A system integrator is equipping a fabrication shop whose welding and assembly bays are joined by a track laid flush in the concrete. Pipe and steelwork must cross between bays all day without blocking the overhead cranes. We need a low, flat, self-propelled rail transfer cart that draws its power from the running rails. An operator walks beside it with a radio or a plugged-in pendant.

The track is fixed: 24 kg/m rail, heads 51 mm wide and 1,435 mm ± 5 apart inside, with flange grooves. The building feeds 36 V AC, one pole on each rail, so the cart must never bridge them. After a stop or a longer power failure it must not restart by itself. Air is dusty and floors are hosed nearby. Wearing parts must be reachable with the cart on its track; there is no pit. A crane sets the complete cart on the rails.

| Item | Target or limit |
|---|---|
| Payload | 20 t on at least 900 × 600 mm; centre of gravity within 250 mm lengthwise and 100 mm crosswise of the middle |
| Deck | at least 3.6 × 2.2 m, at most 570 mm above the rails |
| Overall | at most 4.4 × 2.8 m |
| Floor clearance, wheels excepted | at least 40 mm |
| Cart mass; wheel load | at most 5.5 t; 90 kN |
| Speed | 20 m/min, laden or empty, on slopes to 0.5 % |
| Stop from full speed | within 0.5 m of pressing a stop button |
| Supply current at rated pull | at most 150 A |
| Electrical enclosures | IP54 |
| Push on side covers | 500 N |
| Volume; works cost | 50 a year; at most €20,000 |

# The design

I start with the wheels. Allowing 4.6 t for the cart, an even load gives 60 kN a wheel. With the load's centre 250 mm along and 100 mm across, one corner takes 0.589 × 0.567 of the payload's 196 kN plus 11 kN of cart: 77 kN on level rails, under the track's 90.

Pulling needs less than the load suggests. At 1.5 % rolling resistance, 241 kN of weight costs 3.6 kN, the slope 1.2, and reaching 20 m/min in three seconds 2.7: about 7.6 kN at the start and 4.8 kN steady.

**Wheels inside the beams**

A 440 mm beam standing on top of the wheels would leave about 115 mm below a 570 mm deck. A 100 mm wheel would see roughly 1,300 MPa of contact pressure. I put 350 mm wheels inside two box beams centred over the rails. On the flat 33 mm of the rail head, 77 kN then gives about 700 MPa. Steel yielding at 300 MPa would flow under that, so the rims are cast 42CrMo4, quenched and tempered to about HB 350. The deck comes out at 515 mm.

Each beam has 30 mm flanges and two 15 mm webs 380 mm high. At mid-span the heavier side sees 111 kN × 2.8 m / 4 = 78 kN m, only 22 MPa. A shallower beam would be strong enough, but the deep webs give each bearing housing a corner to sit in, with one face above and one behind. The notch for that corner is the weak section: 143 mm of web under the top flange. There, 77 kN × 152 mm on 224 cm³ gives 52 MPa. I accept the extra steel between the wheels.

The deck is 15 mm plate on channel cross beams. In the widest bay that a load on 900 × 600 mm can cover, 415 mm, its pressure of 0.363 MPa gives 0.363 × 415² / 12 / 37.5 = 139 MPa. The power electronics hang in the middle, out of reach from the sides, so the deck needs a hatch, and the hatch must carry 20 t. Four ribs, 20 × 100 mm, stand on bearers welded to the cross beams. If an outer rib takes two-fifths of the load, it sees 78 kN × 577 mm / 8 = 5.6 kN m, or 168 MPa without help from the plate.

**One motor, two wheels**

Driving one wheel is cheapest, but at its lightest under the full load that wheel carries 46 kN. At 0.15 adhesion it pulls 6.9 kN, short of the 7.6 needed. Two motors would each need a reducer and a brake. The €20,000 aim settles it: one 2.2 kW series motor and one reducer with two output ends drive both front wheels. Under the full load that pair carries at least 103 kN and can pull 15 kN.

The motor's 14 N m × 82.4 × 0.9 gives 1,040 N m at the axles, or 5.9 kN at the treads, and twice that at peak. At 1,500 rpm the treads run at 20.0 m/min. A series motor would run away with an empty cart, so an encoder on the reducer's input lets the controller hold the speed. The spring-applied brake makes 32 × 82.4 = 2,640 N m. The reducer stands 4,200 N m at peak, and each gear coupling is rated at 2,800.

Each wheel has its own short axle between two 22216 spherical roller bearings, 235 mm apart. They forgive small errors of line between two separately bolted housings. A through axle would tie both wheels and the reducer into one heavy assembly; crowned gear couplings let a wheel unit come out by itself.

**Live rails, dead frame**

A shoe sliding on a flush rail would plough through grit. The wheel already rolls on the rail, so I take the current from it. Each rim is clamped to its hub between 3 mm phenolic laminate washers, on a laminate sleeve, with sleeved M16 screws. A brass ring on the rim feeds a sprung 20 × 40 mm carbon brush. The motor's 72 A becomes about 115 A at the rails, because a rectifier with capacitors draws its current in peaks. Two brushes share each pole: 58 A each, against a rating of 95.

The single-core AC cables would heat steel that surrounds them one at a time. Their conduits, the switch box and the power box are therefore aluminium. The control box carries none and is steel.

A buffer holds the brake and relays in for 4 A s / 2.7 A = 1.5 s, so the cart rolls over a dirty joint. A relay that holds itself through the stop loop prevents a restart after a longer loss.

**Accuracy without machining the frame**

At 50 carts a year, laser-cut plate and sawn sections need no tooling. Only the rims, 200 a year, and the bearing housings, 400 a year, earn casting patterns. One housing, alike about its diagonal, serves every position.

Milling a finished 4 m frame would need a large portal mill for every cart. To save that cost, the sixteen bearing seats are milled loose, welded on last in one jig, then drilled and tapped through it. Slotted shims, 4 mm nominal, move each housing 4 mm either way, up and along, until all wheels bear and run true.

The order follows. The box beams are closed after their diaphragms are welded to both webs. The deck is built upside down, the frame straightened, and the seats welded on. Then come paint, wheel units, drive, collectors, boxes and cables, and last the skirts and hatch. In service, the plain end skirt comes off six screws and exposes motor and brake. A brush comes out backwards with its lead after one screw, without disturbing the holder's gap.

**Check against the brief**

- Payload: to be tested, with thin margins at the hatch. Where the load enters unevenly, I estimate up to 200 MPa in its ribs and bearers. With the load centred over the cross beam ahead of the hatch, that beam takes up to 142 kN. If its ends gave like hinges and the deck did not help, it would see 142 kN / 2 × 393 mm / 163 cm³ = 171 MPa. S235 would leave the ribs a margin of only 1.1 against yield, so the hatch's ribs and bearers are S355, which gives 345 / 200 = 1.7. So are the cross beams, all sawn from one stock. At the edges of the beams' innermost M8 holes, 3 × 128 = 384 MPa could still pass their yield of 355. Before release they must move from the lower flange to the web, near mid-height, and the beams' fatigue life be worked out. A load test must then prove the hatch and the beams, and must watch those holes.
- Deck and overall size: met, 4.0 × 2.5 m and 515 mm high. Buttons and handles stay under the deck's edge.
- Track: gauge met, as 7 mm of flange play a side takes the ± 5. The grooves must be over 39 mm wide and 20 deep, which the buyer has yet to confirm.
- Clearance: met, 50 mm nominal and 46 with the thinnest shims. The contact rings, part of the wheels, run 10 mm above the floor, so the track must be kept clean.
- Mass: met on the 4.6 t estimate, to be weighed. Wheel load: 77 kN against 90, if the track is level enough for all four wheels to bear; there is no suspension. Unevenness may add only 13 kN, so the frame's twist must be worked out against the track's levels, still to be asked for.
- Speed: met at 20 m/min. Rated pull of 5.9 kN covers the 4.8 steady, and 11.9 kN at peak covers the start.
- Stop: to be tested. The brake's 15 kN stops the laden cart in about 0.1 m, plus its delay. If the rails lose power, the buffer adds up to 0.5 m of coasting.
- Supply: 115 A estimated, to be tested.
- IP54: to be tested. Boxes have gaskets and sealed glands, and panel devices are IP65. Motor, brake and alarms have no rating specified yet and must be ordered to IP54.
- Push on covers: to be tested, above all on the skirts with openings. The lower end rail, which has the longest span, sees 66 MPa.
- No bridging of the rails, no self-restart: built in, and to be proved by insulation and function tests.
- Service on the track: met for motor and brake. Missed for rims, contact rings and bearings: a wheel unit comes out only downward, so the cart must be lifted. Either the frame must let it roll out, or the buyer must agree to lifting. Reaching the carbon brushes, past the brake in front and the two end boxes behind, and the inner grease nipples is to be tried. The hatch weighs 95 kg and needs a crane.
- Crane lift: four lugs behind side pockets, to be proof-loaded.
- Volume: the processes suit 50 a year. Cost: not costed; parts, material and hours must be summed against the €20,000, scanners included. One drive, loose-milled seats and cut plate serve it.

The cart has no bumpers, limit switches or obstacle sensors, so the track needs end stops and the operator must watch the path. That does not keep a person from being crushed, so this need is missed: each end must get a safety laser scanner in the stop loop, with a field longer than the measured stopping distance. A foam bumper yields only about half its depth, too little within the 200 mm an end that the 4.4 m limit leaves. With stop buttons only at the rear end and on the right side, an operator elsewhere would rely on the handset, so the front end and the left side each have one too.

For the scanners I have yet to work out their height and guard within those 200 mm, their fields for each direction of travel, the relay between their outputs and the stop loop, and what they take from the buffer. The model that follows doesn't have them, and I will not release it without them.

design.py (build123d, millimetres) builds the pieces and their assembly, and ends with product, the parts list, where each made piece names the folder of its shop programs. Its other words: bodies: what moves as one, the first standing still; joins: how the copies of a body hold; joints: a tree, each at 0 in the pose drawn; lifts_off: kept on by its weight, or free to be pulled out; couples: gears, screws, belts and cables; cables: drawn only; order: each copy with the way it comes from, and how far; show: about six seconds of the product at work; stands: false if it is held, hung or bolted down; mounted: what a wall, door or bench holds; carries: the load of its use; yearly: how many are made in a year; spec: the ratings, loads, sizes and flows of such a product; drives: what moves each axis; tools: tool points with their payload; unit: two parts of one bought reducer or screw. Part 1 of 4:

FILE: design.py
"""Low-deck rail transfer cart, 20 t, fed with 36 V through its two running rails."""

import math

from build123d import *


# ---------------------------------------------------------------- track
RAIL_L, RAIL_H = 7000, 107  # light rail P24; a length of a track that runs on both ways
RAIL_HEAD, RAIL_FOOT, RAIL_WEB = 51, 92, 11  # foot and web
GAUGE = 1435  # between the inner faces of the heads
FLOOR = RAIL_H  # the rails' bed is z = 0; the floor, level with their heads, their insulation and their transformer are left out
TRAVEL = 1900  # each way, on this length of track, whose end stops are left out

# ---------------------------------------------------------------- deck and fascia
PLATE = 15  # deck, webs and ribs
DECK_L, DECK_W, DECK_TOP = 4000, 2500, FLOOR + 515
UNDER = DECK_TOP - PLATE
DECK_SEAM = 740  # three plates fit the cutting table; their butt welds are ground flush
OVERHANG = 15
BODY_X, BODY_Y = DECK_W / 2 - OVERHANG, DECK_L / 2 - OVERHANG
HATCH_W, HATCH_L, HATCH_Y, HATCH_GAP, HATCH_R = 900, 600, 100, 3, 10
PRY_X, PRY_W, PRY_DEEP = {-1: -60, 1: 0}, 30, 35  # notches for a hook in the front and rear edges
LEDGE, LEDGE_W, LEDGE_T = 20, 50, 10  # ledges and bearers reach this far into the opening; the ledges steady the hatch's sides
RIB_X, RIB_T, RIB_H, RIB_TAPER = (90, 270), 20, 100, 120  # under the hatch, so that the whole load may stand on it
RIB_END, RIB_FOOT = 55, 25  # depth and length of the foot with which each end of a rib stands on its bearer
BEARER_W, BEARER_H = 25, 60  # on the webs of the cross beams before and behind the hatch
EYE_X = 180  # two M12 holes for the lifting eyes by which a crane takes the hatch out
FASCIA_H, FASCIA_W, FASCIA_T = 120, 50, 6  # channel, back outward
SEAM_Z = UNDER - FASCIA_H

# ---------------------------------------------------------------- skirts
SKIRT_T, SKIRT_LOW, SKIRT_GAP = 3, FLOOR + 50, 1  # gap: from a skirt's edge to the line of its seam
SKIRT_H = SEAM_Z - SKIRT_LOW
SIDE_SEAM = 490
SCREW_IN, SCREW_SEAM, SCREW_CORNER = 22, 12, 18  # from the upper and lower edges, from a seam, from a corner
END_SCREWS = (SCREW_SEAM, 600)
MIDDLE_SCREWS = (-SIDE_SEAM + SCREW_SEAM, 0, SIDE_SEAM - SCREW_SEAM)
POCKET_Y, POCKET_W, POCKET_H, POCKET_R = 1300, 200, 120, 15
POCKET_SCREW = 200  # either side of a pocket's middle
UPPER_SCREWS = (SIDE_SEAM + SCREW_SEAM, POCKET_Y - POCKET_SCREW)
LOWER_SCREWS = (SIDE_SEAM + SCREW_SEAM, 985, 1475)
WINDOW_X, WINDOW_W, WINDOW_H, WINDOW_R, WINDOW_SILL = 440, 90, 62, 12, FLOOR + 175
WINDOWS = {1: 130, -1: WINDOW_X}  # at the rear and the front end; the rear one lies beside the control panel
ANGLE, ANGLE_T = 40, 6  # rails and posts behind the skirts
FRAME_X, FRAME_Y = BODY_X - SKIRT_T, BODY_Y - SKIRT_T
CLEAT_L = 2 * POCKET_SCREW - POCKET_W
SIDE_POSTS = (SIDE_SEAM, POCKET_Y - POCKET_SCREW)
SHEET, SHEET_R = 2.5, 2.5  # brackets and boxes: thickness, inner bend radius
BRACKET_W, BRACKET_LEG, BRACKET_SHELF = 75, 27, 90
BRACKET_PITCH, BRACKET_DROP = 46, 15  # its two screws: apart, below the shelf
SHELF_Z = WINDOW_SILL + SHEET_R + SHEET
ALARM_D, ALARM_IN = 70, 45
ALARM_BASE, ALARM_H, ALARM_PITCH, ALARM_HOLE = 14, 85, 44, 12

# ---------------------------------------------------------------- wheels
WHEEL_X, WHEEL_Y, WHEEL_R = (GAUGE + RAIL_HEAD) / 2, 1400, 175  # wheels and main beams are centred over the rails
AXLE_Z = FLOOR + WHEEL_R
TREAD_W, FLANGE_T, FLANGE_H = 85, 20, 20  # the flanges have 7 of play a side, for a track laid to 5 either way
RIM_HALF = (TREAD_W + FLANGE_T) / 2
RIM_BORE, RIM_DISH, RIM_WEB = 150, 280, 30
INSULATION = 3
HUB_D, HUB_HALF, HUB_FLANGE_D, HUB_FLANGE_T = 140, 55, 250, 24
HUB_FACE = RIM_WEB / 2 + INSULATION
WASHER_D = 260
WHEEL_BOLTS, WHEEL_PCD, BUSH_D = 6, 200, 22
RING_OD, RING_ID, RING_T, RING_PCD, RING_SCREWS = 330, 234, 6, 310, 6  # the contact ring stays 10 above the floor
RING_X = WHEEL_X - RIM_HALF - RING_T  # the face that the brush runs on
SLIP, PRESS, SHRINK = 0.05, 0.04, 0.07  # on a diameter, off or on the shaft

# ---------------------------------------------------------------- main beams and ribs
BEAM_W, BEAM_FLANGE_T, BOTTOM_W, WEB_H = 250, 30, 300, 380
WEB_OFF = (BEAM_W - PLATE) / 2  # from the wheel's middle to each web and each bearing
WEB_TOP = UNDER - BEAM_FLANGE_T
BEAM_END, BOTTOM_END = BODY_Y - FASCIA_W, 1200
BAY_X, BEAM_OUT = WHEEL_X - BEAM_W / 2, WHEEL_X + BEAM_W / 2
SPLICE_Y = 1000  # each web is butt welded from three plates that fit the cutting table
TAIL_H, TAPER_Y = WEB_TOP - SEAM_Z, 1620
CROSS_H, CROSS_W, CROSS_T = 160, 80, 12
CROSS_LOW = UNDER - CROSS_H
HATCH_BACK = HATCH_L / 2 - LEDGE + BEARER_W
INNER_Y, AXLE_BEAM_Y, OUTER_Y = DECK_SEAM - CROSS_W / 2, 1290, 1790  # backs of the cross beams
DEEP_RIBS = [(-INNER_Y, -1), (HATCH_Y - HATCH_BACK, -1), (HATCH_Y + HATCH_BACK, 1), (INNER_Y, 1)]  # back, way of the flanges
AXLE_RIBS = [(t * AXLE_BEAM_Y, t) for t in (1, -1)]
END_RIBS = [(t * OUTER_Y, t) for t in (1, -1)]
BULKHEAD_Y, WHEEL_RIB_Y = 1170, 1570  # on either side of a wheel, a plate ties the two webs together over their whole depth
VENT_D, PLUG_D, PLUG_L = 30, 10, 8  # through the diaphragms; taper plug DIN 906 M10 x 1 in a bulkhead
BOX_BOLT_X, SIGNAL_CLIP_X, POWER_CLIP_X = 300, 420, 540  # one pattern of M8 holes under the cross beams
OUTRIGGER_H, END_OUTRIGGER_H, CLIP_HOLE = 380, 140, (140, -90)  # the last: M8 in an end outrigger, for a cable clip
LUG_T, LUG_ROOT, LUG_LOW, LUG_EYE, LUG_EYE_IN, LUG_EYE_Z = 25, 155, FLOOR + 272, 50, 64, FLOOR + 335
BED_W, BED_T = 340, 20
CARRIER_X, CARRIER_W, CARRIER_T = 140, 40, 20  # two bars under the rear cross beams, for the conduits that run across
CARRIER_L = OUTER_Y + CROSS_W - AXLE_BEAM_Y

# ---------------------------------------------------------------- axles and bearings
SEAT_D, COLLAR_D, JOURNAL_D, SHAFT_D, COUPLING_D = 90, 100, 80, 70, 65
BEARING_OD, BEARING_W, K6 = 140, 33, 0.02  # spherical roller bearing 22216 on a k6 journal
BEARING_SEAT = BEARING_OD + 0.04  # G7: the outer ring slides in
BEARING_FLOAT = 0.25  # each way, so that the two housings of a wheel cannot pinch its bearings
BEARING_STOP = BEARING_W / 2 + BEARING_FLOAT  # from the bearing's middle to the housing's shoulder and to the cover's spigot
SHOULDER = WEB_OFF - BEARING_W / 2
GROOVE_AT, GROOVE_D, GROOVE_W = SHOULDER + BEARING_W, 76.5, 2.65  # DIN 471
AXLE_HALF = 143
WHEEL_KEY, COUPLING_KEY = (25, 14, 90, 9), (18, 11, 80, 7)  # DIN 6885 A: width, height, length, depth in the shaft
CORNER, FOOT_W, FOOT_T, FOOT_END = 120, 100, 25, 125  # corner housing: axis to its two faces, and its feet
FOOT_BOLT, FOOT_PITCH, FOOT_SLOT = 109, 52, 18  # each foot is forked round its two screws, so that it follows the other foot's shim
ADJUST, FOOT_WASHER = 4, (17, 30, 3)  # each way, up and along the cart; ISO 7089 M16
BOSS_D, BOSS_IN, BOSS_OUT = 176, 40, 30  # from the bearing's middle, toward the wheel and away from it
SEAL_OD, SEAL_W, SEAL_AT, LIP_D = 120, 12, 33, 106
END_SEAL_OD, END_SEAL_W = 90, 10
SHIM_T, SHIM_TAB = ADJUST, 15  # changed for shims of 0 to 8 until all wheels bear and run true, and the reducer is in line with the axles
TONGUE_W, TONGUE_H, TONGUE_L, TONGUE_PLAY, TONGUE_FROM = 20, 12, 50, 2, 130
SEAT_T, SEAT_GAP, SHIM_FROM = 28, 10, 25
SEAT_L, SEAT_BACK = CORNER + FOOT_END - SEAT_GAP, CORNER + SHIM_T + SEAT_T
SEAT_RIB_Y, SEAT_RIB_H = 1420, 150
COVER_T, COVER_BORE, COVER_PCD, COVER_SCREWS, NIPPLE_R = 15, 126, 158, 6, 55
NIPPLE_D, NIPPLE_DEEP, NIPPLE_AF, NIPPLE_BODY, NIPPLE_HEAD = 10, 5.5, 11, 3, 6.5  # DIN 71412 A, M10 x 1
COVER_SPIGOT = BOSS_OUT - BEARING_STOP
DRAFT, CAST_STOCK = 1.5, 3

# ---------------------------------------------------------------- drive
DRIVE_Y = -WHEEL_Y  # motor and brake lie ahead of the front axle, on the left, and are serviced with the plain end skirt off
STAGES = ((2, 16, 76), (2.5, 16, 72), (4, 14, 54))  # module, pinion, wheel, from the motor on
GEAR_FACES = ((50, 78), (-78, -34), (-28, 42))
SHAFT_Y = [-sum(m * (a + b) / 2 for m, a, b in STAGES[k:]) for k in range(4)]  # input ... output, from the axle
RATIO = math.prod(b / a for m, a, b in STAGES)
MOTOR_NM, MOTOR_RPM, EFFICIENCY = 14, 1500, 0.9
CASE_HALF, CASE_WALL, CASE_R, CASE_NOSE = 95, 12, 125, 100
CASE_TOP, CASE_FOOT_T, CASE_FOOT_W = CROSS_LOW - BED_T - SHIM_T - AXLE_Z, 20, 300
CASE_BOLT_X, CASE_BOLTS_Y, CASE_EDGE = 125, (140, -125, -205, -495), 25
CASE_FOOT_Y = (CASE_BOLTS_Y[-1] - CASE_EDGE, CASE_BOLTS_Y[0] + CASE_EDGE)
COUPLING_X, COUPLING_GAP, COUPLING_L = 255, 5, 100
COUPLING_OD, COUPLING_T, COUPLING_PCD, COUPLING_BOLTS = 175, 16, 150, 6
AXLE_NOSE = WHEEL_X - COUPLING_X - COUPLING_GAP  # from the wheel's middle to the drive axle's inner end
MOTOR_X, MOTOR_Y = 150, DRIVE_Y + SHAFT_Y[0]
MOTOR_D, MOTOR_L, MOTOR_FLANGE, MOTOR_FLANGE_T = 180, 315, 200, 15
MOTOR_PCD, MOTOR_SPIGOT, MOTOR_SHAFT, MOTOR_SHAFT_L = 215, 180, 28, 60  # IEC FF215
MOTOR_BOX_AT, MOTOR_BOX_OUT = 215, 145
MOTOR_LEADS = {"A1": (-20, -20), "A2": (20, -20), "S1": (-20, 20), "S2": (20, 20)}  # armature and series field: up and along, on the terminal box
BRAKE_OD, BRAKE_L, BRAKE_PCD, BRAKE_BORE, BRAKE_HUB = 148, 63.9, 132, 25, 42
BRAKE_FLANGE, BRAKE_DISC, BRAKE_PLATE, BRAKE_GAP = 9, 10, 8, 0.3  # drawn lifted: the coil holds the plate, and the disc runs in the gap
BRAKE_COIL = BRAKE_FLANGE + BRAKE_DISC + BRAKE_PLATE + BRAKE_GAP
LEVER_Z, LEVER_R, BRAKE_SWITCH = BRAKE_COIL + 18, 165, 18  # the hand release, and the height of its switch
CASE_BOSS, STUB_D, STUB_L, STUB_FLAT = 105, 12, 32, 0.5  # the input shaft's free end, for the encoder
ENCODER_D, ENCODER_NECK, ENCODER_L, ENCODER_PCD, ENCODER_THREAD = 58, 15, 55, 68, 7
ENCODER_HUB, ENCODER_SET, ENCODER_SPRING, ENCODER_PLUG = 22, 9, 1, 14  # hub, place of its set screw, spring plate, height of the M12 socket

# ---------------------------------------------------------------- current collectors
BRUSH_L, BRUSH_W, BRUSH_T, BRUSH_R = 40, 40, 20, 132
BRUSH_NECK, BRUSH_LEAD = 3, 14  # the boss that centres the spring; the lead, beside the spring
HOLDER_L, HOLDER_W, HOLDER_T, HOLDER_GAP = 85, 75, 26, 3
HOLDER_EAR, HOLDER_SCREW, HOLDER_LEAD_IN, BRUSH_PLAY = 28, 25, 1, 0.1
KEEPER_W, KEEPER_END, KEEPER_IN = 19.6, 9, 8  # the last: from the holder's back to the shoulders that the spring bears on
GUIDE_W, GUIDE_L = 15, 28  # the keeper's tongue, inside the spring
HOLDER_Y = WHEEL_Y + BRUSH_R + BRUSH_T / 2 + BRUSH_PLAY  # the face that lies on the insulator
HOLDER_X = RING_X - HOLDER_GAP
INSULATOR_T, INSULATOR_RISE, INSULATOR_SCREWS = 15, 100, (36, 66)
INSULATOR_TOP, INSULATOR_R, INSULATOR_SHIFT = INSULATOR_RISE + 20, 5, 3  # the last: each way in its slots, to set the holder's gap
HANGER_W, HANGER_T, HANGER_GAP = 55, 10, 25  # the last: from the frame's steel to the live ring
WIDE_WASHERS = {6: (6.4, 18, 1.6), 8: (8.4, 24, 2)}  # DIN 9021, under the heads that bear on the laminate
SPRING_D, SPRING_WIRE, SPRING_COILS, SPRING_FREE = 18, 1.2, 16, 123  # 20 N on a new brush, and 15 N on one worn to half its length
SPRING_L = HOLDER_GAP + HOLDER_L - KEEPER_IN - BRUSH_L
LUG_PALM, LOCK_D, LOCK_T = 2, 12.7, 2  # under each terminal screw: a lug, and a spring washer DIN 7980
CABLE_LUGS = {1: (14, 34, 9, 7, 13), -1: (12.5, 27, 6.8, 4.8, 9)}  # upper 25 mm2, lower 10 mm2: width, length, and the barrel's diameter, bore and length

# ---------------------------------------------------------------- electrics
POWER_BOX = (760, 500, 175)  # length, width, depth
TRAY_GAP, TRAY_RELIEF = 0.5, 2  # between two folded walls; past the bends at a corner
LID_L, LID_W, LID_R, LID_SCREW = 820, 550, 8, (394, 264)  # it overlaps the box all round, and passes through the hatch's opening
LID_SPANS = (4, 3)  # between its screws, along each side
BOX_RIM_T, EAR_W, EAR_END = 5, 50, 20
GASKET_T, GASKET_SQUEEZE = 3, 1
BOX_LOW, LID_Z = CROSS_LOW - BOX_RIM_T - POWER_BOX[2], CROSS_LOW + GASKET_T - GASKET_SQUEEZE
MOUNT_L, MOUNT_W, MOUNT_T, MOUNT_SCREW = 730, 470, 10, (350, 220)
MOUNT_Z = BOX_LOW + SHEET + MOUNT_T
POWER_RUN, WIRE_RUN, SIGNAL_RUN, LOW_RUN = FLOOR + 310, FLOOR + 298, FLOOR + 286, FLOOR + 274  # levels at which cables cross the box
GLAND_D, GLAND_AF, GLAND_OUT, GLAND_IN, GLAND_PITCH = 20, 24, 28, 10, 36
GLAND_SEAL_T, GLAND_SEAT = 1.5, 1.2  # the washer under each gland: free, and squeezed
UNIT_FOOT, STUD_H = 4, 8
CANS, CAN_PITCH, CAN_POLES, POST_H, POST_THREAD, BANK_AT = 6, 80, 32, 6, 10, (105, -30)
CAN_X = [(k - (CANS - 1) / 2) * CAN_PITCH for k in range(CANS)]
BAR_W, BAR_T, BAR_END, BAR_STUD_X, BAR_STUD_L = 20, 3, 12, 160, 12
ROW = [(k - 1.5) * GLAND_PITCH for k in range(4)]  # four terminals, each in line with its gland
COLLECTORS = ("left rear", "left front", "right front", "right rear")
SWITCH_STUD, POLES = 65, {"feed a": GLAND_PITCH, "feed b": -GLAND_PITCH}
UNITS = {  # places on the mounting plate or, for the main switch, in its own box (x, y, way that it faces); case, screw holes, terminals
    "Main switch": ([(0, 0, 1)], (150, 130, 55), [(x, y) for x in (-40, 40) for y in (-73, 73)],
                    {**{name: (SWITCH_STUD, y) for name, y in zip(COLLECTORS, ROW)}, **{name: (-SWITCH_STUD, y) for name, y in POLES.items()}}),
    "Rectifier": ([(-255, 135, 1)], (74, 54, 30), [(-45, 0), (45, 0)], {"feed a": (ROW[1], 14), "feed b": (ROW[2], 14), "minus": (ROW[1], -14), "plus": (ROW[2], -14)}),
    "Contactor": ([(-105, 165, 1)], (70, 60, 80), [(0, -38), (0, 38)], {"in": (-22, 10), "out": (22, 10), "coil": (0, -20)}),
    "Precharger": ([(15, 185, 1)], (100, 70, 40), [(-58, 0), (58, 0)], {"in": (-36, 20), "out": (-36, -5), "coil": (-12, -20), "minus": (12, -20), "signals": (36, 0)}),
    "Capacitor": ([(BANK_AT[0] + x, BANK_AT[1], 1) for x in CAN_X], (76, 76, 80), [(0, -46), (0, 46)], {"minus": (0, -CAN_POLES / 2), "plus": (0, CAN_POLES / 2)}),
    "Controller": ([(-250, -110, -1)], (150, 190, 65), [(x, y) for x in (-83, 83) for y in (-75, 75)],
                   {"minus": (-50, -20), "plus": (-20, -60), **{lead: (x, 65) for lead, x in zip(MOTOR_LEADS, ROW)}, "signals": (-55, 8), "encoder": (-55, 38)}),
    "Control fuse": ([(-120, 75, -1)], (60, 22, 35), [(0, -19), (0, 19)], {"in": (20, 0), "out": (-20, 0)}),
    "Converter": ([(15, 75, 1)], (130, 80, 40), [(-73, 0), (73, 0)], {"in a": (-50, -28), "in b": (-50, 10), "out": (45, 0)}),
    "Buffer": ([(200, 170, 1)], (124, 102, 64), [(-70, 0), (70, 0)], {"in": (-45, -30), "out": (45, -30)}),
    "Recorder": ([(190, 75, 1)], (100, 70, 35), [(-58, 0), (58, 0)], {"signals": (-35, -15)}),
    "Receiver": ([(10, -160, 1)], (130, 80, 60), [(-73, 0), (73, 0)], {"signals": (50, 0), "aerial": (50, 25)}),
}
FUSE_D, FUSE_L, FUSE_PITCH, TAG_W, TAG_T, PAD_H = 30, 62, 94, 18, 2, 4  # BS 88 size A4, with offset tags
BARRIER = (30, 3, 30)  # between the main switch's terminals of the left and of the right rail
SPINDLE, SPINDLE_IN = 8, 10  # the main switch's square shaft, and how far it passes the panel into the handle
SINK_L, SINK_W, SINK_BASE, SINK_H, SINK_SCREW = 180, 150, 10, 50, 75
FINS, FIN_T, FIN_PITCH = 4, 3, 14  # on each side of the rectifier
BOARD_AT, BOARD_L, BOARD_W, BOARD_T, BOARD_HOLE_IN, STANDOFF_H = (225, -160), 200, 100, 1.6, 5, 10
FINE, COARSE, HEADER_H = 5.08, 7.62, 12  # the board's sockets: two pitches, and their height
PLUGS = {  # middle on the board, poles, pitch; no two are alike, and coding keys keep a short plug out of a longer socket
    "supply": (-80, 40, 2, FINE), "precharger": (-58, 40, 3, FINE), "controller": (-26, 40, 6, FINE), "brake": (6, 40, 4, FINE), "panel": (53, 40, 12, FINE),
    "recorder": (-68, -40, 5, FINE), "receiver": (-20, -40, 9, FINE), "front alarm": (30, -40, 5, COARSE), "right stop": (70, -40, 4, COARSE),
}
SHARED_PLUGS = {"left stop": "front alarm", "front stop": "right stop"}  # these two stop buttons take two poles each of another's plug
PLUG_ASIDE, STOP_RUN = 12, FLOOR + 250  # their cables: beside the other one in the plug, and the height of their glands, under the others
GLANDS = {  # of the power box: x, wall, height
    **{name: (x + way * UNITS[unit][3][name][0], way, POWER_RUN)
       for unit, names in (("Rectifier", POLES), ("Controller", MOTOR_LEADS)) for x, _, way in UNITS[unit][0] for name in names},
    "brake": (-345, -1, POWER_RUN), "encoder": (100, -1, SIGNAL_RUN), "panel": (322, 1, WIRE_RUN), "aerial": (354, 1, LOW_RUN),
    **{name: (BOARD_AT[0] + PLUGS[name][0], -1, SIGNAL_RUN) for name in ("front alarm", "right stop")},
    **{name: (BOARD_AT[0] + PLUGS[other][0] - PLUG_ASIDE, -1, STOP_RUN) for name, other in SHARED_PLUGS.items()},
}
STOP_PROUD, BUTTON_H = 10, 39  # a stop button's head stands proud of its skirt, under the deck's overhang
CONTROL_BOX = (320, 180, 150)  # the switch box too
PANEL_L, PANEL_W, PANEL_SCREW, PANEL_SPANS = 370, 230, (174, 104), (2, 2)  # it overlaps its box all round, and passes between the end rails
PANEL_FACE, PANEL_Y = CONTROL_BOX[2] + BOX_RIM_T + GASKET_T - GASKET_SQUEEZE + SHEET, BODY_Y + STOP_PROUD - BUTTON_H  # from the box's back, and in the cart
CONTROL_X, CONTROL_Y, CONTROL_Z = 420, PANEL_Y - PANEL_FACE, CROSS_LOW - PANEL_W / 2 - 2
BOX_EAR, BOX_EAR_L, BOX_EAR_Y = (40, 60, 5), 50, OUTER_Y + CROSS_W / 2  # angle on each side of a box: legs and wall, length, place
PANEL_HOLE, DEVICE_D, DEVICE_NECK, DEVICE_DEEP = 22.3, 22, 13, 47
PANEL_ROW, BLOCK_W = 35, 10
DEVICES = {  # only low ones stand within a hand's length of the stop button
    "Emergency stop": (-110, 0), "Lamp": (-45, PANEL_ROW), "Start button": (-5, PANEL_ROW), "Selector": (25, -PANEL_ROW),
    "Key switch": (45, PANEL_ROW), "Pendant socket": (100, -PANEL_ROW),
}
SOCKET_D, SOCKET_H, SOCKET_PINS = 20, 14, 7
AERIAL_AT, AERIAL_D, AERIAL_H = (-40, -PANEL_ROW), 40, 20  # on the panel, where the steel skirts do not screen it
CONTROL_GLANDS = {"panel": (28, 30), "aerial": (-20, 30), "rear alarm": (110, -50)}
SWITCH_GLAND_X = 136
SWITCH_GLANDS = {name: (math.copysign(SWITCH_GLAND_X, x), y) for name, (x, y) in UNITS["Main switch"][3].items()}
STRIP_AT, STRIP, STRIP_SCREW, STRIP_FOOT, WAYS = (0, -50), (132, 40, 45), 75, 6, 24
OPENING_H = 150  # in the rear skirts, before the two panels
STATION_W, STATION_H, STATION_BASE, STATION_WALL, STATION_BOSS, STATION_FIX = 68, 53, 27, 2.5, 6, (20, 27)  # enclosure of each stop button outside the control panel
STOP_Y, STOP_Z, STOP_OPENING = -1700, FLOOR + 280, 100  # those buttons, in both sides; at this height the opening in the front clears the end rail
STOP_X, STOP_PLATE_W, STOP_T = BODY_X + STOP_PROUD - BUTTON_H - STATION_H, 80, 10  # the face of the plate that carries it
CONDUIT_D, CONDUIT_WALL, CONDUIT_FROM, CONDUIT_L, CLIP_REACH, CLIP_T = 25, 1.5, 690, 760, 24, 1.5
CONDUIT_END = CONDUIT_FROM + CONDUIT_L
FRONT_STOP_X = BOX_BOLT_X - CLIP_REACH  # the stop button in the front end, in line with its cable's clip
MOTOR_CONDUIT_D, MOTOR_CONDUIT_WALL, MOTOR_CLIP_REACH = 40, 2, 32  # for the motor's four leads
CONDUIT_Z, BUSH_WALL, BUSH_GRIP = CROSS_LOW - CONDUIT_D / 2, 2, 0.25  # the last: how far a rubber end bush is stretched
CROSSINGS, CROSSING_Z = {"right front": (1580, -1), "right rear": (1615, 1)}, CONDUIT_Z - CARRIER_T  # conduits under the carriers: y, side of the clips
HEAVY, LIGHT, MULTI, TRUNK = 11, 6, 8, 10  # cables: 25 mm2 single core; to four cores of 1 mm2, encoder or coaxial; to nine cores; twelve cores
CABLE_BEND = 3.2  # radius, in diameters

CLEAR = {3: 3.4, 4: 4.5, 5: 5.5, 6: 6.6, 8: 9, 10: 11, 12: 13.5, 16: 17.5}
PITCH = {3: 0.5, 4: 0.7, 5: 0.8, 6: 1, 8: 1.25, 10: 1.5, 12: 1.75, 16: 2}
TAP_DRILL = {3: 2.5, 4: 3.3, 5: 4.2, 6: 5, 8: 6.8, 12: 10.2, 16: 14}
CLINCH_HOLE, COUNTERSINK = 6.4, 13.4  # for M5 clinch nuts, for M6 ISO 10642 heads
COVER_THREAD, RING_THREAD, EAR_THREAD, TERMINAL_THREAD = 18, 13, 13, 16
BASE = (Align.CENTER, Align.CENTER, Align.MIN)
HANG = (Align.CENTER, Align.CENTER, Align.MAX)


# ================================================================ sketch and feature helpers
def outline(*corners):
    """A face through corners (x, y), or (x, y, radius) where one is rounded."""
    if sum(a[0] * b[1] - b[0] * a[1] for a, b in zip(corners, corners[1:] + corners[:1])) < 0:
        corners = corners[::-1]
    with BuildSketch() as flat:
        Polygon(*[c[:2] for c in corners], align=None)
        for x, y, radius in (c for c in corners if len(c) == 3):
            fillet(flat.vertices().sort_by_distance((x, y, 0))[0], radius)
    return flat.sketch


def oblong(x0, y0, x1, y1, *radius):
    return outline((x0, y0, *radius), (x1, y0, *radius), (x1, y1, *radius), (x0, y1, *radius))


def circle_of(count, pcd, start=0):
    turns = [math.radians(start + 360 * k / count) for k in range(count)]
    return [(pcd / 2 * math.cos(a), pcd / 2 * math.sin(a)) for a in turns]


def both(values):
    return sorted({s * v for v in values for s in (1, -1)})


def grid(xs, ys):
    return [(x, y) for x in xs for y in ys]


def plate(shape, thickness, holes=(), openings=()):
    """A flat piece about z = 0. holes: (diameter, places); openings: faces cut out of it."""
    with BuildPart() as piece:
        extrude(shape, thickness / 2, both=True)
        for opening in openings:
            extrude(opening, thickness, both=True, mode=Mode.SUBTRACT)
        for d, places in holes:
            with Locations(*places):
                Hole(d / 2)
    return piece.part


def ring_section(inner, outer, z0, z1, edge=0.5):
    """Half section (radius, z) of a ring with broken edges."""
    a, b = inner / 2, outer / 2
    return [(a, z0 + edge), (a + edge, z0), (b - edge, z0), (b, z0 + edge), (b, z1 - edge), (b - edge, z1), (a + edge, z1), (a, z1 - edge)]


def turned(section):
    with BuildPart() as piece:
        revolve(Plane.XZ * outline(*section), Axis.Z)
    return piece.part


def tapped(d, depth):
    """The room of a blind tapped hole, down from z = 0."""
    with BuildPart() as hole:
        Cylinder(d / 2, depth, align=HANG)
        Cylinder(TAP_DRILL[d] / 2, depth + 3 * PITCH[d], align=HANG)
    return hole.part


def key_slot(key, plane):
    """The room of a round-ended key, sunk below the plane and lying along its x."""
    width, _, length, depth = key
    with BuildPart() as slot:
        with BuildSketch(plane):
            SlotOverall(length, width)
        extrude(amount=-depth)
    return slot.part


def hub_keyway(key, bore):
    """How far from the axis a hub's keyway reaches."""
    return bore / 2 + key[1] - key[3] + 0.4


def channel(height, width, wall):
    """Its back lies on the sketch's x, and its flanges point to +y."""
    h = height / 2
    return outline((-h, 0), (h, 0), (h, width), (h - wall, width), (h - wall, wall), (wall - h, wall), (wall - h, width), (-h, width))


# ================================================================ deck
def make_deck_centre():
    hatch = oblong(-HATCH_W / 2, HATCH_Y - HATCH_L / 2, HATCH_W / 2, HATCH_Y + HATCH_L / 2, HATCH_R)
    return plate(oblong(-DECK_W / 2, -DECK_SEAM, DECK_W / 2, DECK_SEAM), PLATE, openings=[hatch])


def make_deck_end():
    x, y = DECK_W / 2, DECK_L / 2 - DECK_SEAM
    return plate(outline((-x, 0), (x, 0), (x, y, 5), (-x, y, 5)), PLATE)


EYE_HOLES = grid(both([EYE_X]), [0])


def hatch_edge(t):
    """Corners of its front or rear edge, with the notch."""
    x, y, r = HATCH_W / 2 - HATCH_GAP, HATCH_L / 2 - HATCH_GAP, HATCH_R - HATCH_GAP
    a, b = PRY_X[t] + t * PRY_W / 2, PRY_X[t] - t * PRY_W / 2
    return [(t * x, t * y, r), (a, t * y), (a, t * (y - PRY_DEEP), 8), (b, t * (y - PRY_DEEP), 8), (b, t * y), (-t * x, t * y, r)]


def make_hatch():
    return plate(outline(*hatch_edge(-1), *hatch_edge(1)), PLATE, [(12, EYE_HOLES)])


def make_hatch_rib():
    """As long as the hatch; its feet stand on the two bearers."""
    end = HATCH_L / 2 - HATCH_GAP
    half = [(end, 0), (end, -RIB_END), (end - RIB_FOOT, -RIB_END, 20), (end - RIB_TAPER, -RIB_H, 50)]
    return plate(outline(*half, *[(-x, *rest) for x, *rest in half[::-1]]), RIB_T)


def flat_bar(length, width, thickness):
    with BuildPart() as bar:
        with BuildSketch(Plane.YZ):
            Rectangle(width, thickness)
        extrude(amount=length / 2, both=True)
    return bar.part


def make_hatch_ledge():
    return flat_bar(2 * HATCH_BACK, LEDGE_W, LEDGE_T)


def make_hatch_bearer():
    """Welded along both edges to a cross beam's web; the upper bead lies behind the ribs' feet."""
    return flat_bar(HATCH_W - 2 * LEDGE, BEARER_W, BEARER_H)


def fascia(half):
    """Channel along x with its back on z = 0, mitred at both ends."""
    with BuildPart() as bar:
        extrude(Plane.YZ * channel(FASCIA_H, FASCIA_W, FASCIA_T), half, both=True)
        for s in (1, -1):
            split(bisect_by=Plane((s * half, 0, 0), z_dir=(s, 0, 1)), keep=Keep.BOTTOM)
    return bar.part


def make_side_fascia():
    return fascia(BODY_Y)


def make_end_fascia():
    return fascia(BODY_X)


# ================================================================ main beams and ribs
def make_top_flange():
    return flat_bar(2 * BEAM_END, BEAM_W, BEAM_FLANGE_T)


def make_bottom_flange():
    return flat_bar(2 * BOTTOM_END, BOTTOM_W, BEAM_FLANGE_T)


def make_web_middle():
    return plate(oblong(-SPLICE_Y, -WEB_H, SPLICE_Y, 0), PLATE)


def make_web_end():
    """Notched for the corner housing's two seats."""
    notch, seat = WHEEL_Y - SEAT_BACK - SPLICE_Y, AXLE_Z + SEAT_BACK - WEB_TOP
    end = BEAM_END - SPLICE_Y
    return plate(outline((0, 0), (0, -WEB_H), (notch, -WEB_H), (notch, seat, 25), (TAPER_Y - SPLICE_Y, seat), (end, -TAIL_H), (end, 0)), PLATE)


def diaphragm(height, *vents):
    half = BEAM_W / 2 - PLATE
    return plate(oblong(-half, -height, half, 0), PLATE, holes=vents)


VENT_AT = (0, -WEB_H / 2)


def make_diaphragm():
    """Welded to the top flange and both webs while the box is still open below; as in a crane girder, it only butts on the tension flange."""
    return diaphragm(WEB_H, (VENT_D, [VENT_AT]))


def make_bulkhead():
    """Welded tight all round. Its hole vents the box until the last seam is cold, and is then plugged."""
    return diaphragm(WEB_H, (PLUG_D, [VENT_AT]))


def make_wheel_diaphragm():
    return diaphragm(WEB_TOP - AXLE_Z - SEAT_BACK)


def make_tail_diaphragm():
    return diaphragm(TAIL_H)


CROSS_HOLES = both((BOX_BOLT_X, SIGNAL_CLIP_X, POWER_CLIP_X))
REAR_HOLES = both([CONTROL_X + x for x in both([(CONTROL_BOX[0] + BOX_EAR[0]) / 2])])


def cross_beam(holes):
    """Channel along x with its back on z = 0; +y is its lower flange."""
    with BuildPart() as beam:
        extrude(Plane.YZ * channel(CROSS_H, CROSS_W, CROSS_T), BAY_X, both=True)
        with Locations(*[Plane((x, CROSS_H / 2, CROSS_W / 2), z_dir=(0, 1, 0)) for x in holes]):
            Hole(4, CROSS_T)
    return beam.part


def make_cross_beam():
    return cross_beam(CROSS_HOLES)


def make_rear_beam():
    """The control box and the switch box hang under it."""
    return cross_beam(REAR_HOLES)


def outrigger(depth, *holes):
    """From the main beam's outer web into the fascia channel."""
    tip, web = BODY_X - FASCIA_W - BEAM_OUT, BODY_X - FASCIA_T - BEAM_OUT
    top, low = -FASCIA_T - 1, FASCIA_T + 1 - FASCIA_H
    return plate(outline((0, 0), (0, -depth), (25, -depth), (tip, -FASCIA_H), (tip, low), (web, low), (web, top), (tip, top), (tip, 0)), PLATE, holes)


def make_outrigger():
    return outrigger(OUTRIGGER_H)


def make_end_outrigger():
    return outrigger(END_OUTRIGGER_H, (8, [CLIP_HOLE]))


def make_lifting_lug():
    tip, edge, low = BODY_X - FASCIA_W - BEAM_OUT, BODY_X - FASCIA_T - BEAM_OUT, LUG_LOW - UNDER
    shape = outline((0, 0), (0, -LUG_ROOT), (edge - 2.5 * LUG_EYE_IN, low, 100), (edge, low, 20), (edge, -FASCIA_H), (tip, -FASCIA_H), (tip, 0))
    return plate(shape, LUG_T, holes=[(LUG_EYE, [(edge - LUG_EYE_IN, LUG_EYE_Z - UNDER)])])


SEAT_HOLES = grid([CORNER + FOOT_BOLT - SEAT_GAP], both([FOOT_PITCH / 2]))


def make_bearing_seat():
    """Its face lies on z = 0. The seats go on last, when the frame is welded, cold and straightened: one jig holds all sixteen
    by face and tongue, the notches in the webs are dressed to suit it, and the threads are drilled through its bushes."""
    with BuildPart() as seat:
        extrude(oblong(0, -FOOT_W / 2, SEAT_L, FOOT_W / 2), -SEAT_T)
        extrude(oblong(TONGUE_FROM, (TONGUE_PLAY - TONGUE_W) / 2, TONGUE_FROM + TONGUE_L, (TONGUE_W - TONGUE_PLAY) / 2), TONGUE_H)
        with Locations(*SEAT_HOLES):
            Hole(8, SEAT_T)
    return seat.part


def make_housing_shim():
    """Its slots are open to +y, so it is drawn out by its tab, past tongue and screws, with the screws only slackened."""
    side, (screw_x, screw_y) = FOOT_W / 2, SEAT_HOLES[0]
    tab = [(2 * SHIM_FROM, -side), (2 * SHIM_FROM, -side - SHIM_TAB, 3), (SHIM_FROM, -side - SHIM_TAB, 3)]
    with BuildPart() as shim:
        with BuildSketch():
            add(outline((SHIM_FROM, side, 3), (SEAT_L, side, 2), (SEAT_L, -side, 3), *tab))
            add(oblong(TONGUE_FROM - TONGUE_PLAY, -TONGUE_W / 2 - 1, TONGUE_FROM + TONGUE_L + TONGUE_PLAY, FOOT_W, 2), mode=Mode.SUBTRACT)
            with Locations((screw_x, screw_y + side)):
                SlotCenterToCenter(FOOT_W, FOOT_WASHER[0], rotation=90, mode=Mode.SUBTRACT)
        extrude(amount=SHIM_T / 2, both=True)
    return shim.part


def make_seat_rib():
    foot = (FOOT_W - PLATE) / 2
    return plate(outline((0, 0), (foot, 0), (foot, 20), (PLATE, SEAT_RIB_H), (0, SEAT_RIB_H)), PLATE)


BED_HOLES = grid(both([CASE_BOLT_X]), CASE_BOLTS_Y)
CARRIER_HOLES = grid([y + side * CLIP_REACH - AXLE_BEAM_Y - CARRIER_L / 2 for y, side in CROSSINGS.values()], [0])


def make_drive_bed():
    """Its origin lies over the driven axle."""
    return plate(oblong(-BED_W / 2, CASE_FOOT_Y[0], BED_W / 2, CASE_FOOT_Y[1], 10), BED_T, holes=[(16, BED_HOLES)])


def make_conduit_carrier():
    with BuildPart() as bar:
        add(flat_bar(CARRIER_L, CARRIER_W, CARRIER_T))
        with Locations(*CARRIER_HOLES):
            Hole(4)
    return bar.part


def make_reducer_shim():
    """Its slots are open to -x, so it slides in with the bolts slackened."""
    with BuildPart() as shim:
        with BuildSketch():
            add(oblong(-CASE_EDGE, CASE_FOOT_Y[0], CASE_EDGE, CASE_FOOT_Y[1], 5))
            with Locations(*grid([-CASE_EDGE], CASE_BOLTS_Y)):
                SlotCenterToCenter(2 * CASE_EDGE, CLEAR[16], mode=Mode.SUBTRACT)
        extrude(amount=SHIM_T / 2, both=True)
    return shim.part


# ================================================================ skirt frame and skirts
ANGLES = {  # length, and M6 holes (along, from the heel) in the leg on y and in the leg on z
    "End rail": (2 * (FRAME_X - ANGLE), grid(both(END_SCREWS), [SCREW_IN]), []),
    "Lower side rail": (2 * (FRAME_Y - ANGLE), grid(both(MIDDLE_SCREWS + LOWER_SCREWS), [SCREW_IN]), []),
    "Upper side rail": (2 * POCKET_Y - POCKET_W, grid(both(MIDDLE_SCREWS + UPPER_SCREWS), [SCREW_IN]), []),
    "Cleat": (CLEAT_L, [(0, SCREW_IN)], []),
    "Skirt post": (SKIRT_H - 2 * ANGLE, [], []),
    "Corner post": (SKIRT_H, *[grid(both([SKIRT_H / 2 - SCREW_IN]), [SCREW_CORNER - SKIRT_T])] * 2),
}


def angle_section(along_x, along_y, wall):
    return outline((0, 0), (along_x, 0), (along_x, wall), (wall, wall), (wall, along_y), (0, along_y))


def angle_bar(name):
    """Angle along x with its heel on the axis."""
    length, in_y_leg, in_z_leg = ANGLES[name]
    with BuildPart() as bar:
        extrude(Plane.YZ * angle_section(ANGLE, ANGLE, ANGLE_T), length / 2, both=True)
        for mouth in [Plane((x, y, 0), z_dir=(0, 0, -1)) for x, y in in_y_leg] + [Plane((x, 0, z), z_dir=(0, -1, 0)) for x, z in in_z_leg]:
            with Locations(mouth):
                Hole(3, ANGLE_T)
    return bar.part


def make_end_rail():
    return angle_bar("End rail")


def make_lower_side_rail():
    return angle_bar("Lower side rail")


def make_upper_side_rail():
    return angle_bar("Upper side rail")


def make_cleat():
    return angle_bar("Cleat")


def make_skirt_post():
    return angle_bar("Skirt post")


def make_corner_post():
    return angle_bar("Corner post")


# A skirt's x runs from the middle of its end or side, and its y up from its lower edge.
SCREW_ROWS = (SCREW_IN, SKIRT_H - SCREW_IN)
END_HOLES = grid((*END_SCREWS, BODY_X - SCREW_CORNER), SCREW_ROWS)
MIDDLE_HOLES = grid(MIDDLE_SCREWS, SCREW_ROWS)
POCKET_HOLES = grid((*LOWER_SCREWS, BODY_Y - SCREW_CORNER), SCREW_ROWS[:1]) + grid((*UPPER_SCREWS, POCKET_Y + POCKET_SCREW, BODY_Y - SCREW_CORNER), SCREW_ROWS[1:])
BRACKET_HOLES = {t: grid([x - BRACKET_PITCH / 2, x + BRACKET_PITCH / 2], [SHELF_Z - BRACKET_DROP - SKIRT_LOW]) for t, x in WINDOWS.items()}
SKIRT_TOP = SKIRT_H - SKIRT_GAP


def end_skirt(holes=(), openings=()):
    return plate(oblong(SKIRT_GAP, 0, BODY_X, SKIRT_TOP, 1), SKIRT_T, [(CLEAR[6], [*END_HOLES, *holes])], openings)


def make_end_skirt():
    return end_skirt()


def window(t):
    a, b, sill = WINDOWS[t] - WINDOW_W / 2, WINDOWS[t] + WINDOW_W / 2, WINDOW_SILL - SKIRT_LOW
    return outline((a, sill, 2), (b, sill, 2), (b, sill + WINDOW_H, WINDOW_R), (a, sill + WINDOW_H, WINDOW_R))


def panel_opening():
    half, middle = CONTROL_BOX[0] / 2, CONTROL_Z - SKIRT_LOW
    return oblong(CONTROL_X - half, middle - OPENING_H / 2, CONTROL_X + half, middle + OPENING_H / 2, WINDOW_R)


def make_window_skirt():
    return end_skirt(BRACKET_HOLES[-1], [window(-1), stop_opening(FRONT_STOP_X)])


def make_panel_skirt():
    return end_skirt(BRACKET_HOLES[1], [window(1), panel_opening()])


def make_switch_skirt():
    return end_skirt(openings=[panel_opening()])


def make_middle_skirt():
    half = SIDE_SEAM - SKIRT_GAP
    return plate(oblong(-half, 0, half, SKIRT_TOP, 1), SKIRT_T, [(CLEAR[6], MIDDLE_HOLES)])


def pocket_skirt(openings=()):
    start, end = SIDE_SEAM + SKIRT_GAP, FRAME_Y - SKIRT_GAP
    a, b, sill = POCKET_Y - POCKET_W / 2, POCKET_Y + POCKET_W / 2, SKIRT_H - POCKET_H
    pocket = [(b, SKIRT_TOP, 1), (b, sill, POCKET_R), (a, sill, POCKET_R), (a, SKIRT_TOP, 1)]
    shape = outline((start, 0, 1), (end, 0, 1), (end, SKIRT_TOP, 1), *pocket, (start, SKIRT_TOP, 1))
    return plate(shape, SKIRT_T, [(CLEAR[6], POCKET_HOLES)], openings)


def make_pocket_skirt():
    return pocket_skirt()


def stop_opening(x):
    y, half = STOP_Z - SKIRT_LOW, STOP_OPENING / 2
    return oblong(x - half, y - half, x + half, y + half, WINDOW_R)


def make_stop_skirt():
    return pocket_skirt([stop_opening(-STOP_Y)])


STATION_HOLES = [STATION_FIX, (-STATION_FIX[0], -STATION_FIX[1])]


def make_stop_plate():
    """It hangs from the deck."""
    half = STOP_PLATE_W / 2
    return plate(outline((-half, -half, 10), (half, -half, 10), (half, UNDER - STOP_Z), (-half, UNDER - STOP_Z)), STOP_T, [(4, STATION_HOLES)])


ALARM_Y = SHEET + ALARM_IN  # from the bracket's front


def make_alarm_bracket():
    """The shelf's top lies on z = 0 and runs to +y; the leg hangs outside the skirt."""
    section = outline((0, -BRACKET_LEG), (SHEET, -BRACKET_LEG), (SHEET, -SHEET, SHEET_R), (BRACKET_SHELF, -SHEET), (BRACKET_SHELF, 0), (0, 0, SHEET_R + SHEET))
    with BuildPart() as bracket:
        extrude(Plane.YZ * section, BRACKET_W / 2, both=True)
        with Locations(*[Plane((x, 0, -BRACKET_DROP), z_dir=(0, -1, 0)) for x in both([BRACKET_PITCH / 2])]):
            Hole(CLEAR[6] / 2, SHEET)
        with Locations((0, ALARM_Y)):
            Hole(ALARM_HOLE / 2, SHEET)
            with GridLocations(ALARM_PITCH, 0, 2, 1):
                Hole(CLEAR[5] / 2, SHEET)
    return bracket.part


# ================================================================ wheels: z is the axle, outward, from the wheel's middle
FLANGE_FACE, FLANGE_R = RIM_HALF - TREAD_W, WHEEL_R + FLANGE_H
RIM_SECTION = [
    (RIM_BORE / 2, 1 - RIM_WEB / 2), (RIM_BORE / 2 + 1, -RIM_WEB / 2), (RIM_DISH / 2, -RIM_WEB / 2, 6),
    (RIM_DISH / 2, 1 - RIM_HALF), (RIM_DISH / 2 + 1, -RIM_HALF), (FLANGE_R, -RIM_HALF, 5),
    (FLANGE_R, FLANGE_FACE - 1, 8), (WHEEL_R, FLANGE_FACE, 5), (WHEEL_R, RIM_HALF - 3), (WHEEL_R - 3, RIM_HALF),
    (RIM_DISH / 2 + 1, RIM_HALF), (RIM_DISH / 2, RIM_HALF - 1), (RIM_DISH / 2, RIM_WEB / 2, 6),
    (RIM_BORE / 2 + 1, RIM_WEB / 2), (RIM_BORE / 2, RIM_WEB / 2 - 1),
]
WHEEL_HOLES, RING_HOLES = circle_of(WHEEL_BOLTS, WHEEL_PCD, 30), circle_of(RING_SCREWS, RING_PCD)


def make_wheel_rim():
    with BuildPart() as rim:
        add(turned(RIM_SECTION))
        with Locations(*WHEEL_HOLES):
            Hole(BUSH_D / 2)
        with Locations(*[Plane((x, y, -RIM_HALF), z_dir=(0, 0, -1)) for x, y in RING_HOLES]):
            add(tapped(6, RING_THREAD), mode=Mode.SUBTRACT)
    return rim.part


SPIGOT_R, HUB_BACK = (HUB_D - SLIP) / 2, HUB_FACE + HUB_FLANGE_T
HUB_SECTION = [
    (SEAT_D / 2, 2 - HUB_HALF), (SEAT_D / 2 + 1, -HUB_HALF), (SPIGOT_R - 1, -HUB_HALF), (SPIGOT_R, 2 - HUB_HALF),
    (SPIGOT_R, HUB_FACE), (HUB_FLANGE_D / 2 - 1, HUB_FACE), (HUB_FLANGE_D / 2, HUB_FACE + 1),
    (HUB_FLANGE_D / 2, HUB_BACK - 1), (HUB_FLANGE_D / 2 - 1, HUB_BACK), (HUB_D / 2, HUB_BACK, 5),
    (HUB_D / 2, HUB_HALF - 1), (HUB_D / 2 - 1, HUB_HALF), (SEAT_D / 2 + 1, HUB_HALF), (SEAT_D / 2, HUB_HALF - 1),
]


def make_wheel_hub():
    with BuildPart() as hub:
        add(turned(HUB_SECTION))
        extrude(oblong(0, -WHEEL_KEY[0] / 2, hub_keyway(WHEEL_KEY, SEAT_D), WHEEL_KEY[0] / 2), HUB_HALF, both=True, mode=Mode.SUBTRACT)
        with Locations(*WHEEL_HOLES):
            Hole(8)
    return hub.part


def disc(d):
    with BuildSketch() as flat:
        Circle(d / 2)
    return flat.sketch


def make_clamp_ring():
    return plate(disc(HUB_FLANGE_D), PLATE, [(HUB_D + 1, [(0, 0)]), (CLEAR[16], WHEEL_HOLES)])

WASHER_BORE, WASHER_HOLE = HUB_D + 0.5, BUSH_D + 0.5
SLEEVE_SECTION = ring_section(HUB_D, RIM_BORE - SLIP, 0.1 - RIM_WEB / 2, RIM_WEB / 2 - 0.1)
BUSH_SECTION = ring_section(16.5, BUSH_D - 0.2, 0.2 - HUB_FACE, HUB_FACE - 0.2)
SPACER_SECTION = ring_section(JOURNAL_D + K6 - SHRINK, COLLAR_D, HUB_HALF, SHOULDER, 1)  # shrunk on: no grease passes under the seal's track


def make_insulating_washer():
    return plate(disc(WASHER_D), INSULATION, [(WASHER_BORE, [(0, 0)]), (WASHER_HOLE, WHEEL_HOLES)])


def make_insulating_sleeve():
    return turned(SLEEVE_SECTION)


def make_insulating_bush():
    return turned(BUSH_SECTION)


def make_contact_ring():
    """The brush runs on its +z face, 5 clear of the screws and of the bore."""
    with BuildPart() as ring:
        add(plate(disc(RING_OD), RING_T, [(RING_ID, [(0, 0)])]))
        with Locations(*[(x, y, RING_T / 2) for x, y in RING_HOLES]):
            CounterSinkHole(CLEAR[6] / 2, COUNTERSINK / 2, RING_T, 90)
    return ring.part


def make_spacer():
    return turned(SPACER_SECTION)


# ================================================================ axles
JOURNAL_R, WHEEL_SEAT_R, COUPLING_R = (JOURNAL_D + K6) / 2, (SEAT_D + 2 * PRESS) / 2, (COUPLING_D + PRESS) / 2
SEAT_END, COUPLING_END = HUB_HALF - 0.5, AXLE_NOSE - COUPLING_L
# Each half runs from its end up to the collar: (radius, distance from the wheel's middle).
OUTER_HALF = [
    (JOURNAL_R - 1, AXLE_HALF), (JOURNAL_R, AXLE_HALF - 2), (JOURNAL_R, SEAT_END), (WHEEL_SEAT_R - 1, SEAT_END),
    (WHEEL_SEAT_R, SEAT_END - 3), (WHEEL_SEAT_R, -HUB_HALF), (COLLAR_D / 2 - 1, -HUB_HALF), (COLLAR_D / 2, -HUB_HALF - 1),
]
IDLE_HALF = [
    (JOURNAL_R - 1, AXLE_HALF), (JOURNAL_R, AXLE_HALF - 2), (JOURNAL_R, SHOULDER), (COLLAR_D / 2 - 2, SHOULDER), (COLLAR_D / 2, SHOULDER - 4),
]
DRIVE_HALF = [
    (COUPLING_R - 1, AXLE_NOSE), (COUPLING_R, AXLE_NOSE - 2), (COUPLING_R, COUPLING_END), (SHAFT_D / 2 - 1, COUPLING_END),
    (SHAFT_D / 2, COUPLING_END - 3), (SHAFT_D / 2, AXLE_HALF), *IDLE_HALF,
]
COUPLING_KEY_AT = COUPLING_L / 2 - AXLE_NOSE


def axle(inner_half, *keys):
    """keys: (key, radius of its seat, z of its middle)."""
    section = [(0, AXLE_HALF), *OUTER_HALF, *[(r, -z) for r, z in inner_half[::-1]], (0, -inner_half[0][1])]
    with BuildPart() as shaft:
        add(turned(section))
        for s in (1, -1):
            revolve(Plane.XZ * oblong(GROOVE_D / 2, s * GROOVE_AT, JOURNAL_D, s * (GROOVE_AT + GROOVE_W)), Axis.Z, mode=Mode.SUBTRACT)
        for key, radius, z in keys:
            add(key_slot(key, Plane((radius, 0, z), x_dir=(0, 0, 1), z_dir=(1, 0, 0))), mode=Mode.SUBTRACT)
    return shaft.part


IDLE_KEYS = [(WHEEL_KEY, WHEEL_SEAT_R, 0)]
DRIVE_KEYS = [*IDLE_KEYS, (COUPLING_KEY, COUPLING_R, COUPLING_KEY_AT)]


def make_idle_axle():
    return axle(IDLE_HALF, *IDLE_KEYS)


def make_drive_axle():
    return axle(DRIVE_HALF, *DRIVE_KEYS)


# ================================================================ corner housings: z is the axle, away from the wheel, from the bearing's middle
COVER_HOLES = circle_of(COVER_SCREWS, COVER_PCD, 15)
HOUSING_BORE = [
    (LIP_D / 2, -BOSS_IN), (LIP_D / 2, -SEAL_AT), (SEAL_OD / 2, -SEAL_AT), (SEAL_OD / 2, -BEARING_STOP - 1), (SEAL_OD / 2 + 1, -BEARING_STOP),
    (BEARING_SEAT / 2, -BEARING_STOP), (BEARING_SEAT / 2, BOSS_OUT - 1), (BEARING_SEAT / 2 + 1, BOSS_OUT),
    (BOSS_D / 2 + 1, BOSS_OUT), (BOSS_D / 2 + 1, FOOT_W / 2),
]
# The two feet face +y and -x; each plane's x runs along its foot from the axle.
FEET = [Plane((0, CORNER, 0), x_dir=(1, 0, 0), z_dir=(0, 1, 0)), Plane((-CORNER, 0, 0), x_dir=(0, -1, 0), z_dir=(-1, 0, 0))]
FORK_ROOTS = grid([FOOT_BOLT - ADJUST], both([FOOT_PITCH / 2]))
LAND_FROM, LAND_R = FOOT_BOLT - ADJUST - FOOT_WASHER[1] / 2 - 1, 1  # the milled land under the washers, and the radius at its root
GROOVE_DEEP = TONGUE_H + 1


def housing_casting():
    """As cast, parted on z = 0, with stock on both feet and on the cover's face."""
    face, inner, knee, r = CORNER + CAST_STOCK, CORNER - FOOT_T - CAST_STOCK, CORNER - 30, BOSS_D / 2
    feet = outline((FOOT_END, face), (-knee, face), (-face, knee), (-face, -FOOT_END), (-inner, -FOOT_END), (-inner, inner, 40), (FOOT_END, inner))
    body = outline((r, inner + 8), (20 - inner, inner + 8), (-inner - 8, inner - 20), (-inner - 8, -r), (r, -r, r))
    with BuildPart() as casting:
        for way, reach in ((1, BOSS_OUT + CAST_STOCK), (-1, BOSS_IN)):
            extrude(feet, FOOT_W / 2, dir=(0, 0, way), taper=DRAFT)
            extrude(body, reach, dir=(0, 0, way), taper=DRAFT)
        rims = [edge for z in (BOSS_OUT + CAST_STOCK, -BOSS_IN) for edge in casting.edges().filter_by_position(Axis.Z, z - 0.1, z + 0.1)]
        nooks = [casting.edges().sort_by_distance((x, y, z))[0] for x, y in ((r, inner), (-inner, -r)) for z in both([BOSS_OUT / 2])]
        fillet(nooks + [edge for edge in rims if edge.center().Y > edge.center().X + inner / 2], 3)  # where the body meets the feet
    return casting.part


def make_bearing_housing():
    """Alike about its diagonal, so one piece serves both sides of all four wheels."""
    with BuildPart() as housing:
        add(housing_casting())
        add(turned([(0, -BOSS_IN), *HOUSING_BORE, (0, FOOT_W / 2)]), mode=Mode.SUBTRACT)
        for foot in FEET:
            split(bisect_by=foot, keep=Keep.BOTTOM)
            with Locations(foot):
                Box(3 * FOOT_END, TONGUE_W, GROOVE_DEEP, align=HANG, mode=Mode.SUBTRACT)
            with BuildSketch(foot):
                with Locations(*[(x + FOOT_T, y) for x, y in FORK_ROOTS]):
                    SlotCenterToCenter(2 * FOOT_T, FOOT_SLOT)
            extrude(amount=-FOOT_T, mode=Mode.SUBTRACT)
            land = oblong(LAND_FROM, -FOOT_T - 3 * CAST_STOCK, 2 * FOOT_END, -FOOT_T, LAND_R)
            extrude(foot * (Plane.XZ * land), FOOT_W, both=True, mode=Mode.SUBTRACT)
        with Locations(*[(x, y, BOSS_OUT) for x, y in COVER_HOLES]):
            add(tapped(8, COVER_THREAD), mode=Mode.SUBTRACT)
    return housing.part


# A cover's joint face lies on z = 0; its spigot stops the outer ring.
COVER_R, COVER_PILOT = BOSS_D / 2 - 1, (BEARING_OD - 2 * SLIP) / 2
COVER_EDGE = [
    (COVER_BORE / 2, 0, 1), (COVER_BORE / 2, -COVER_SPIGOT), (COVER_PILOT - 1, -COVER_SPIGOT), (COVER_PILOT, 1 - COVER_SPIGOT),
    (COVER_PILOT, 0), (COVER_R, 0), (COVER_R, COVER_T - 1.5), (COVER_R - 1.5, COVER_T),
]
END_SEAL_AT = COVER_T - END_SEAL_W - 0.3
SEAL_COVER_BORE = [(END_SEAL_OD / 2 + 1, COVER_T), (END_SEAL_OD / 2, COVER_T - 1), (END_SEAL_OD / 2, END_SEAL_AT), (SHAFT_D / 2 + 2, END_SEAL_AT), (SHAFT_D / 2 + 2, 0)]
NIPPLE_AT = circle_of(1, 2 * NIPPLE_R, -45)[0]


def cover(middle):
    with BuildPart() as lid:
        add(turned(COVER_EDGE + middle))
        with Locations(*COVER_HOLES):
            Hole(CLEAR[8] / 2)
        with Locations(NIPPLE_AT):
            Hole(NIPPLE_D / 2)
    return lid.part


def make_blind_cover():
    return cover([(0, COVER_T), (0, 0)])


def make_seal_cover():
    return cover(SEAL_COVER_BORE)


# ================================================================ current collectors: x points to the ring, z to the insulator
BRUSH_DEEP, BRUSH_SLOT = BRUSH_T + 2 * BRUSH_PLAY, BRUSH_W + 2 * BRUSH_PLAY
HOLDER_HOLES = grid([-HOLDER_SCREW], both([HOLDER_EAR]))
INSULATOR_HOLES = grid([-x for x in INSULATOR_SCREWS], [INSULATOR_RISE])
HANGER_Y, SPRING_SEAT, TERMINAL_IN = HOLDER_Y - HANGER_T / 2, KEEPER_IN - HOLDER_L, BRUSH_DEEP / 2
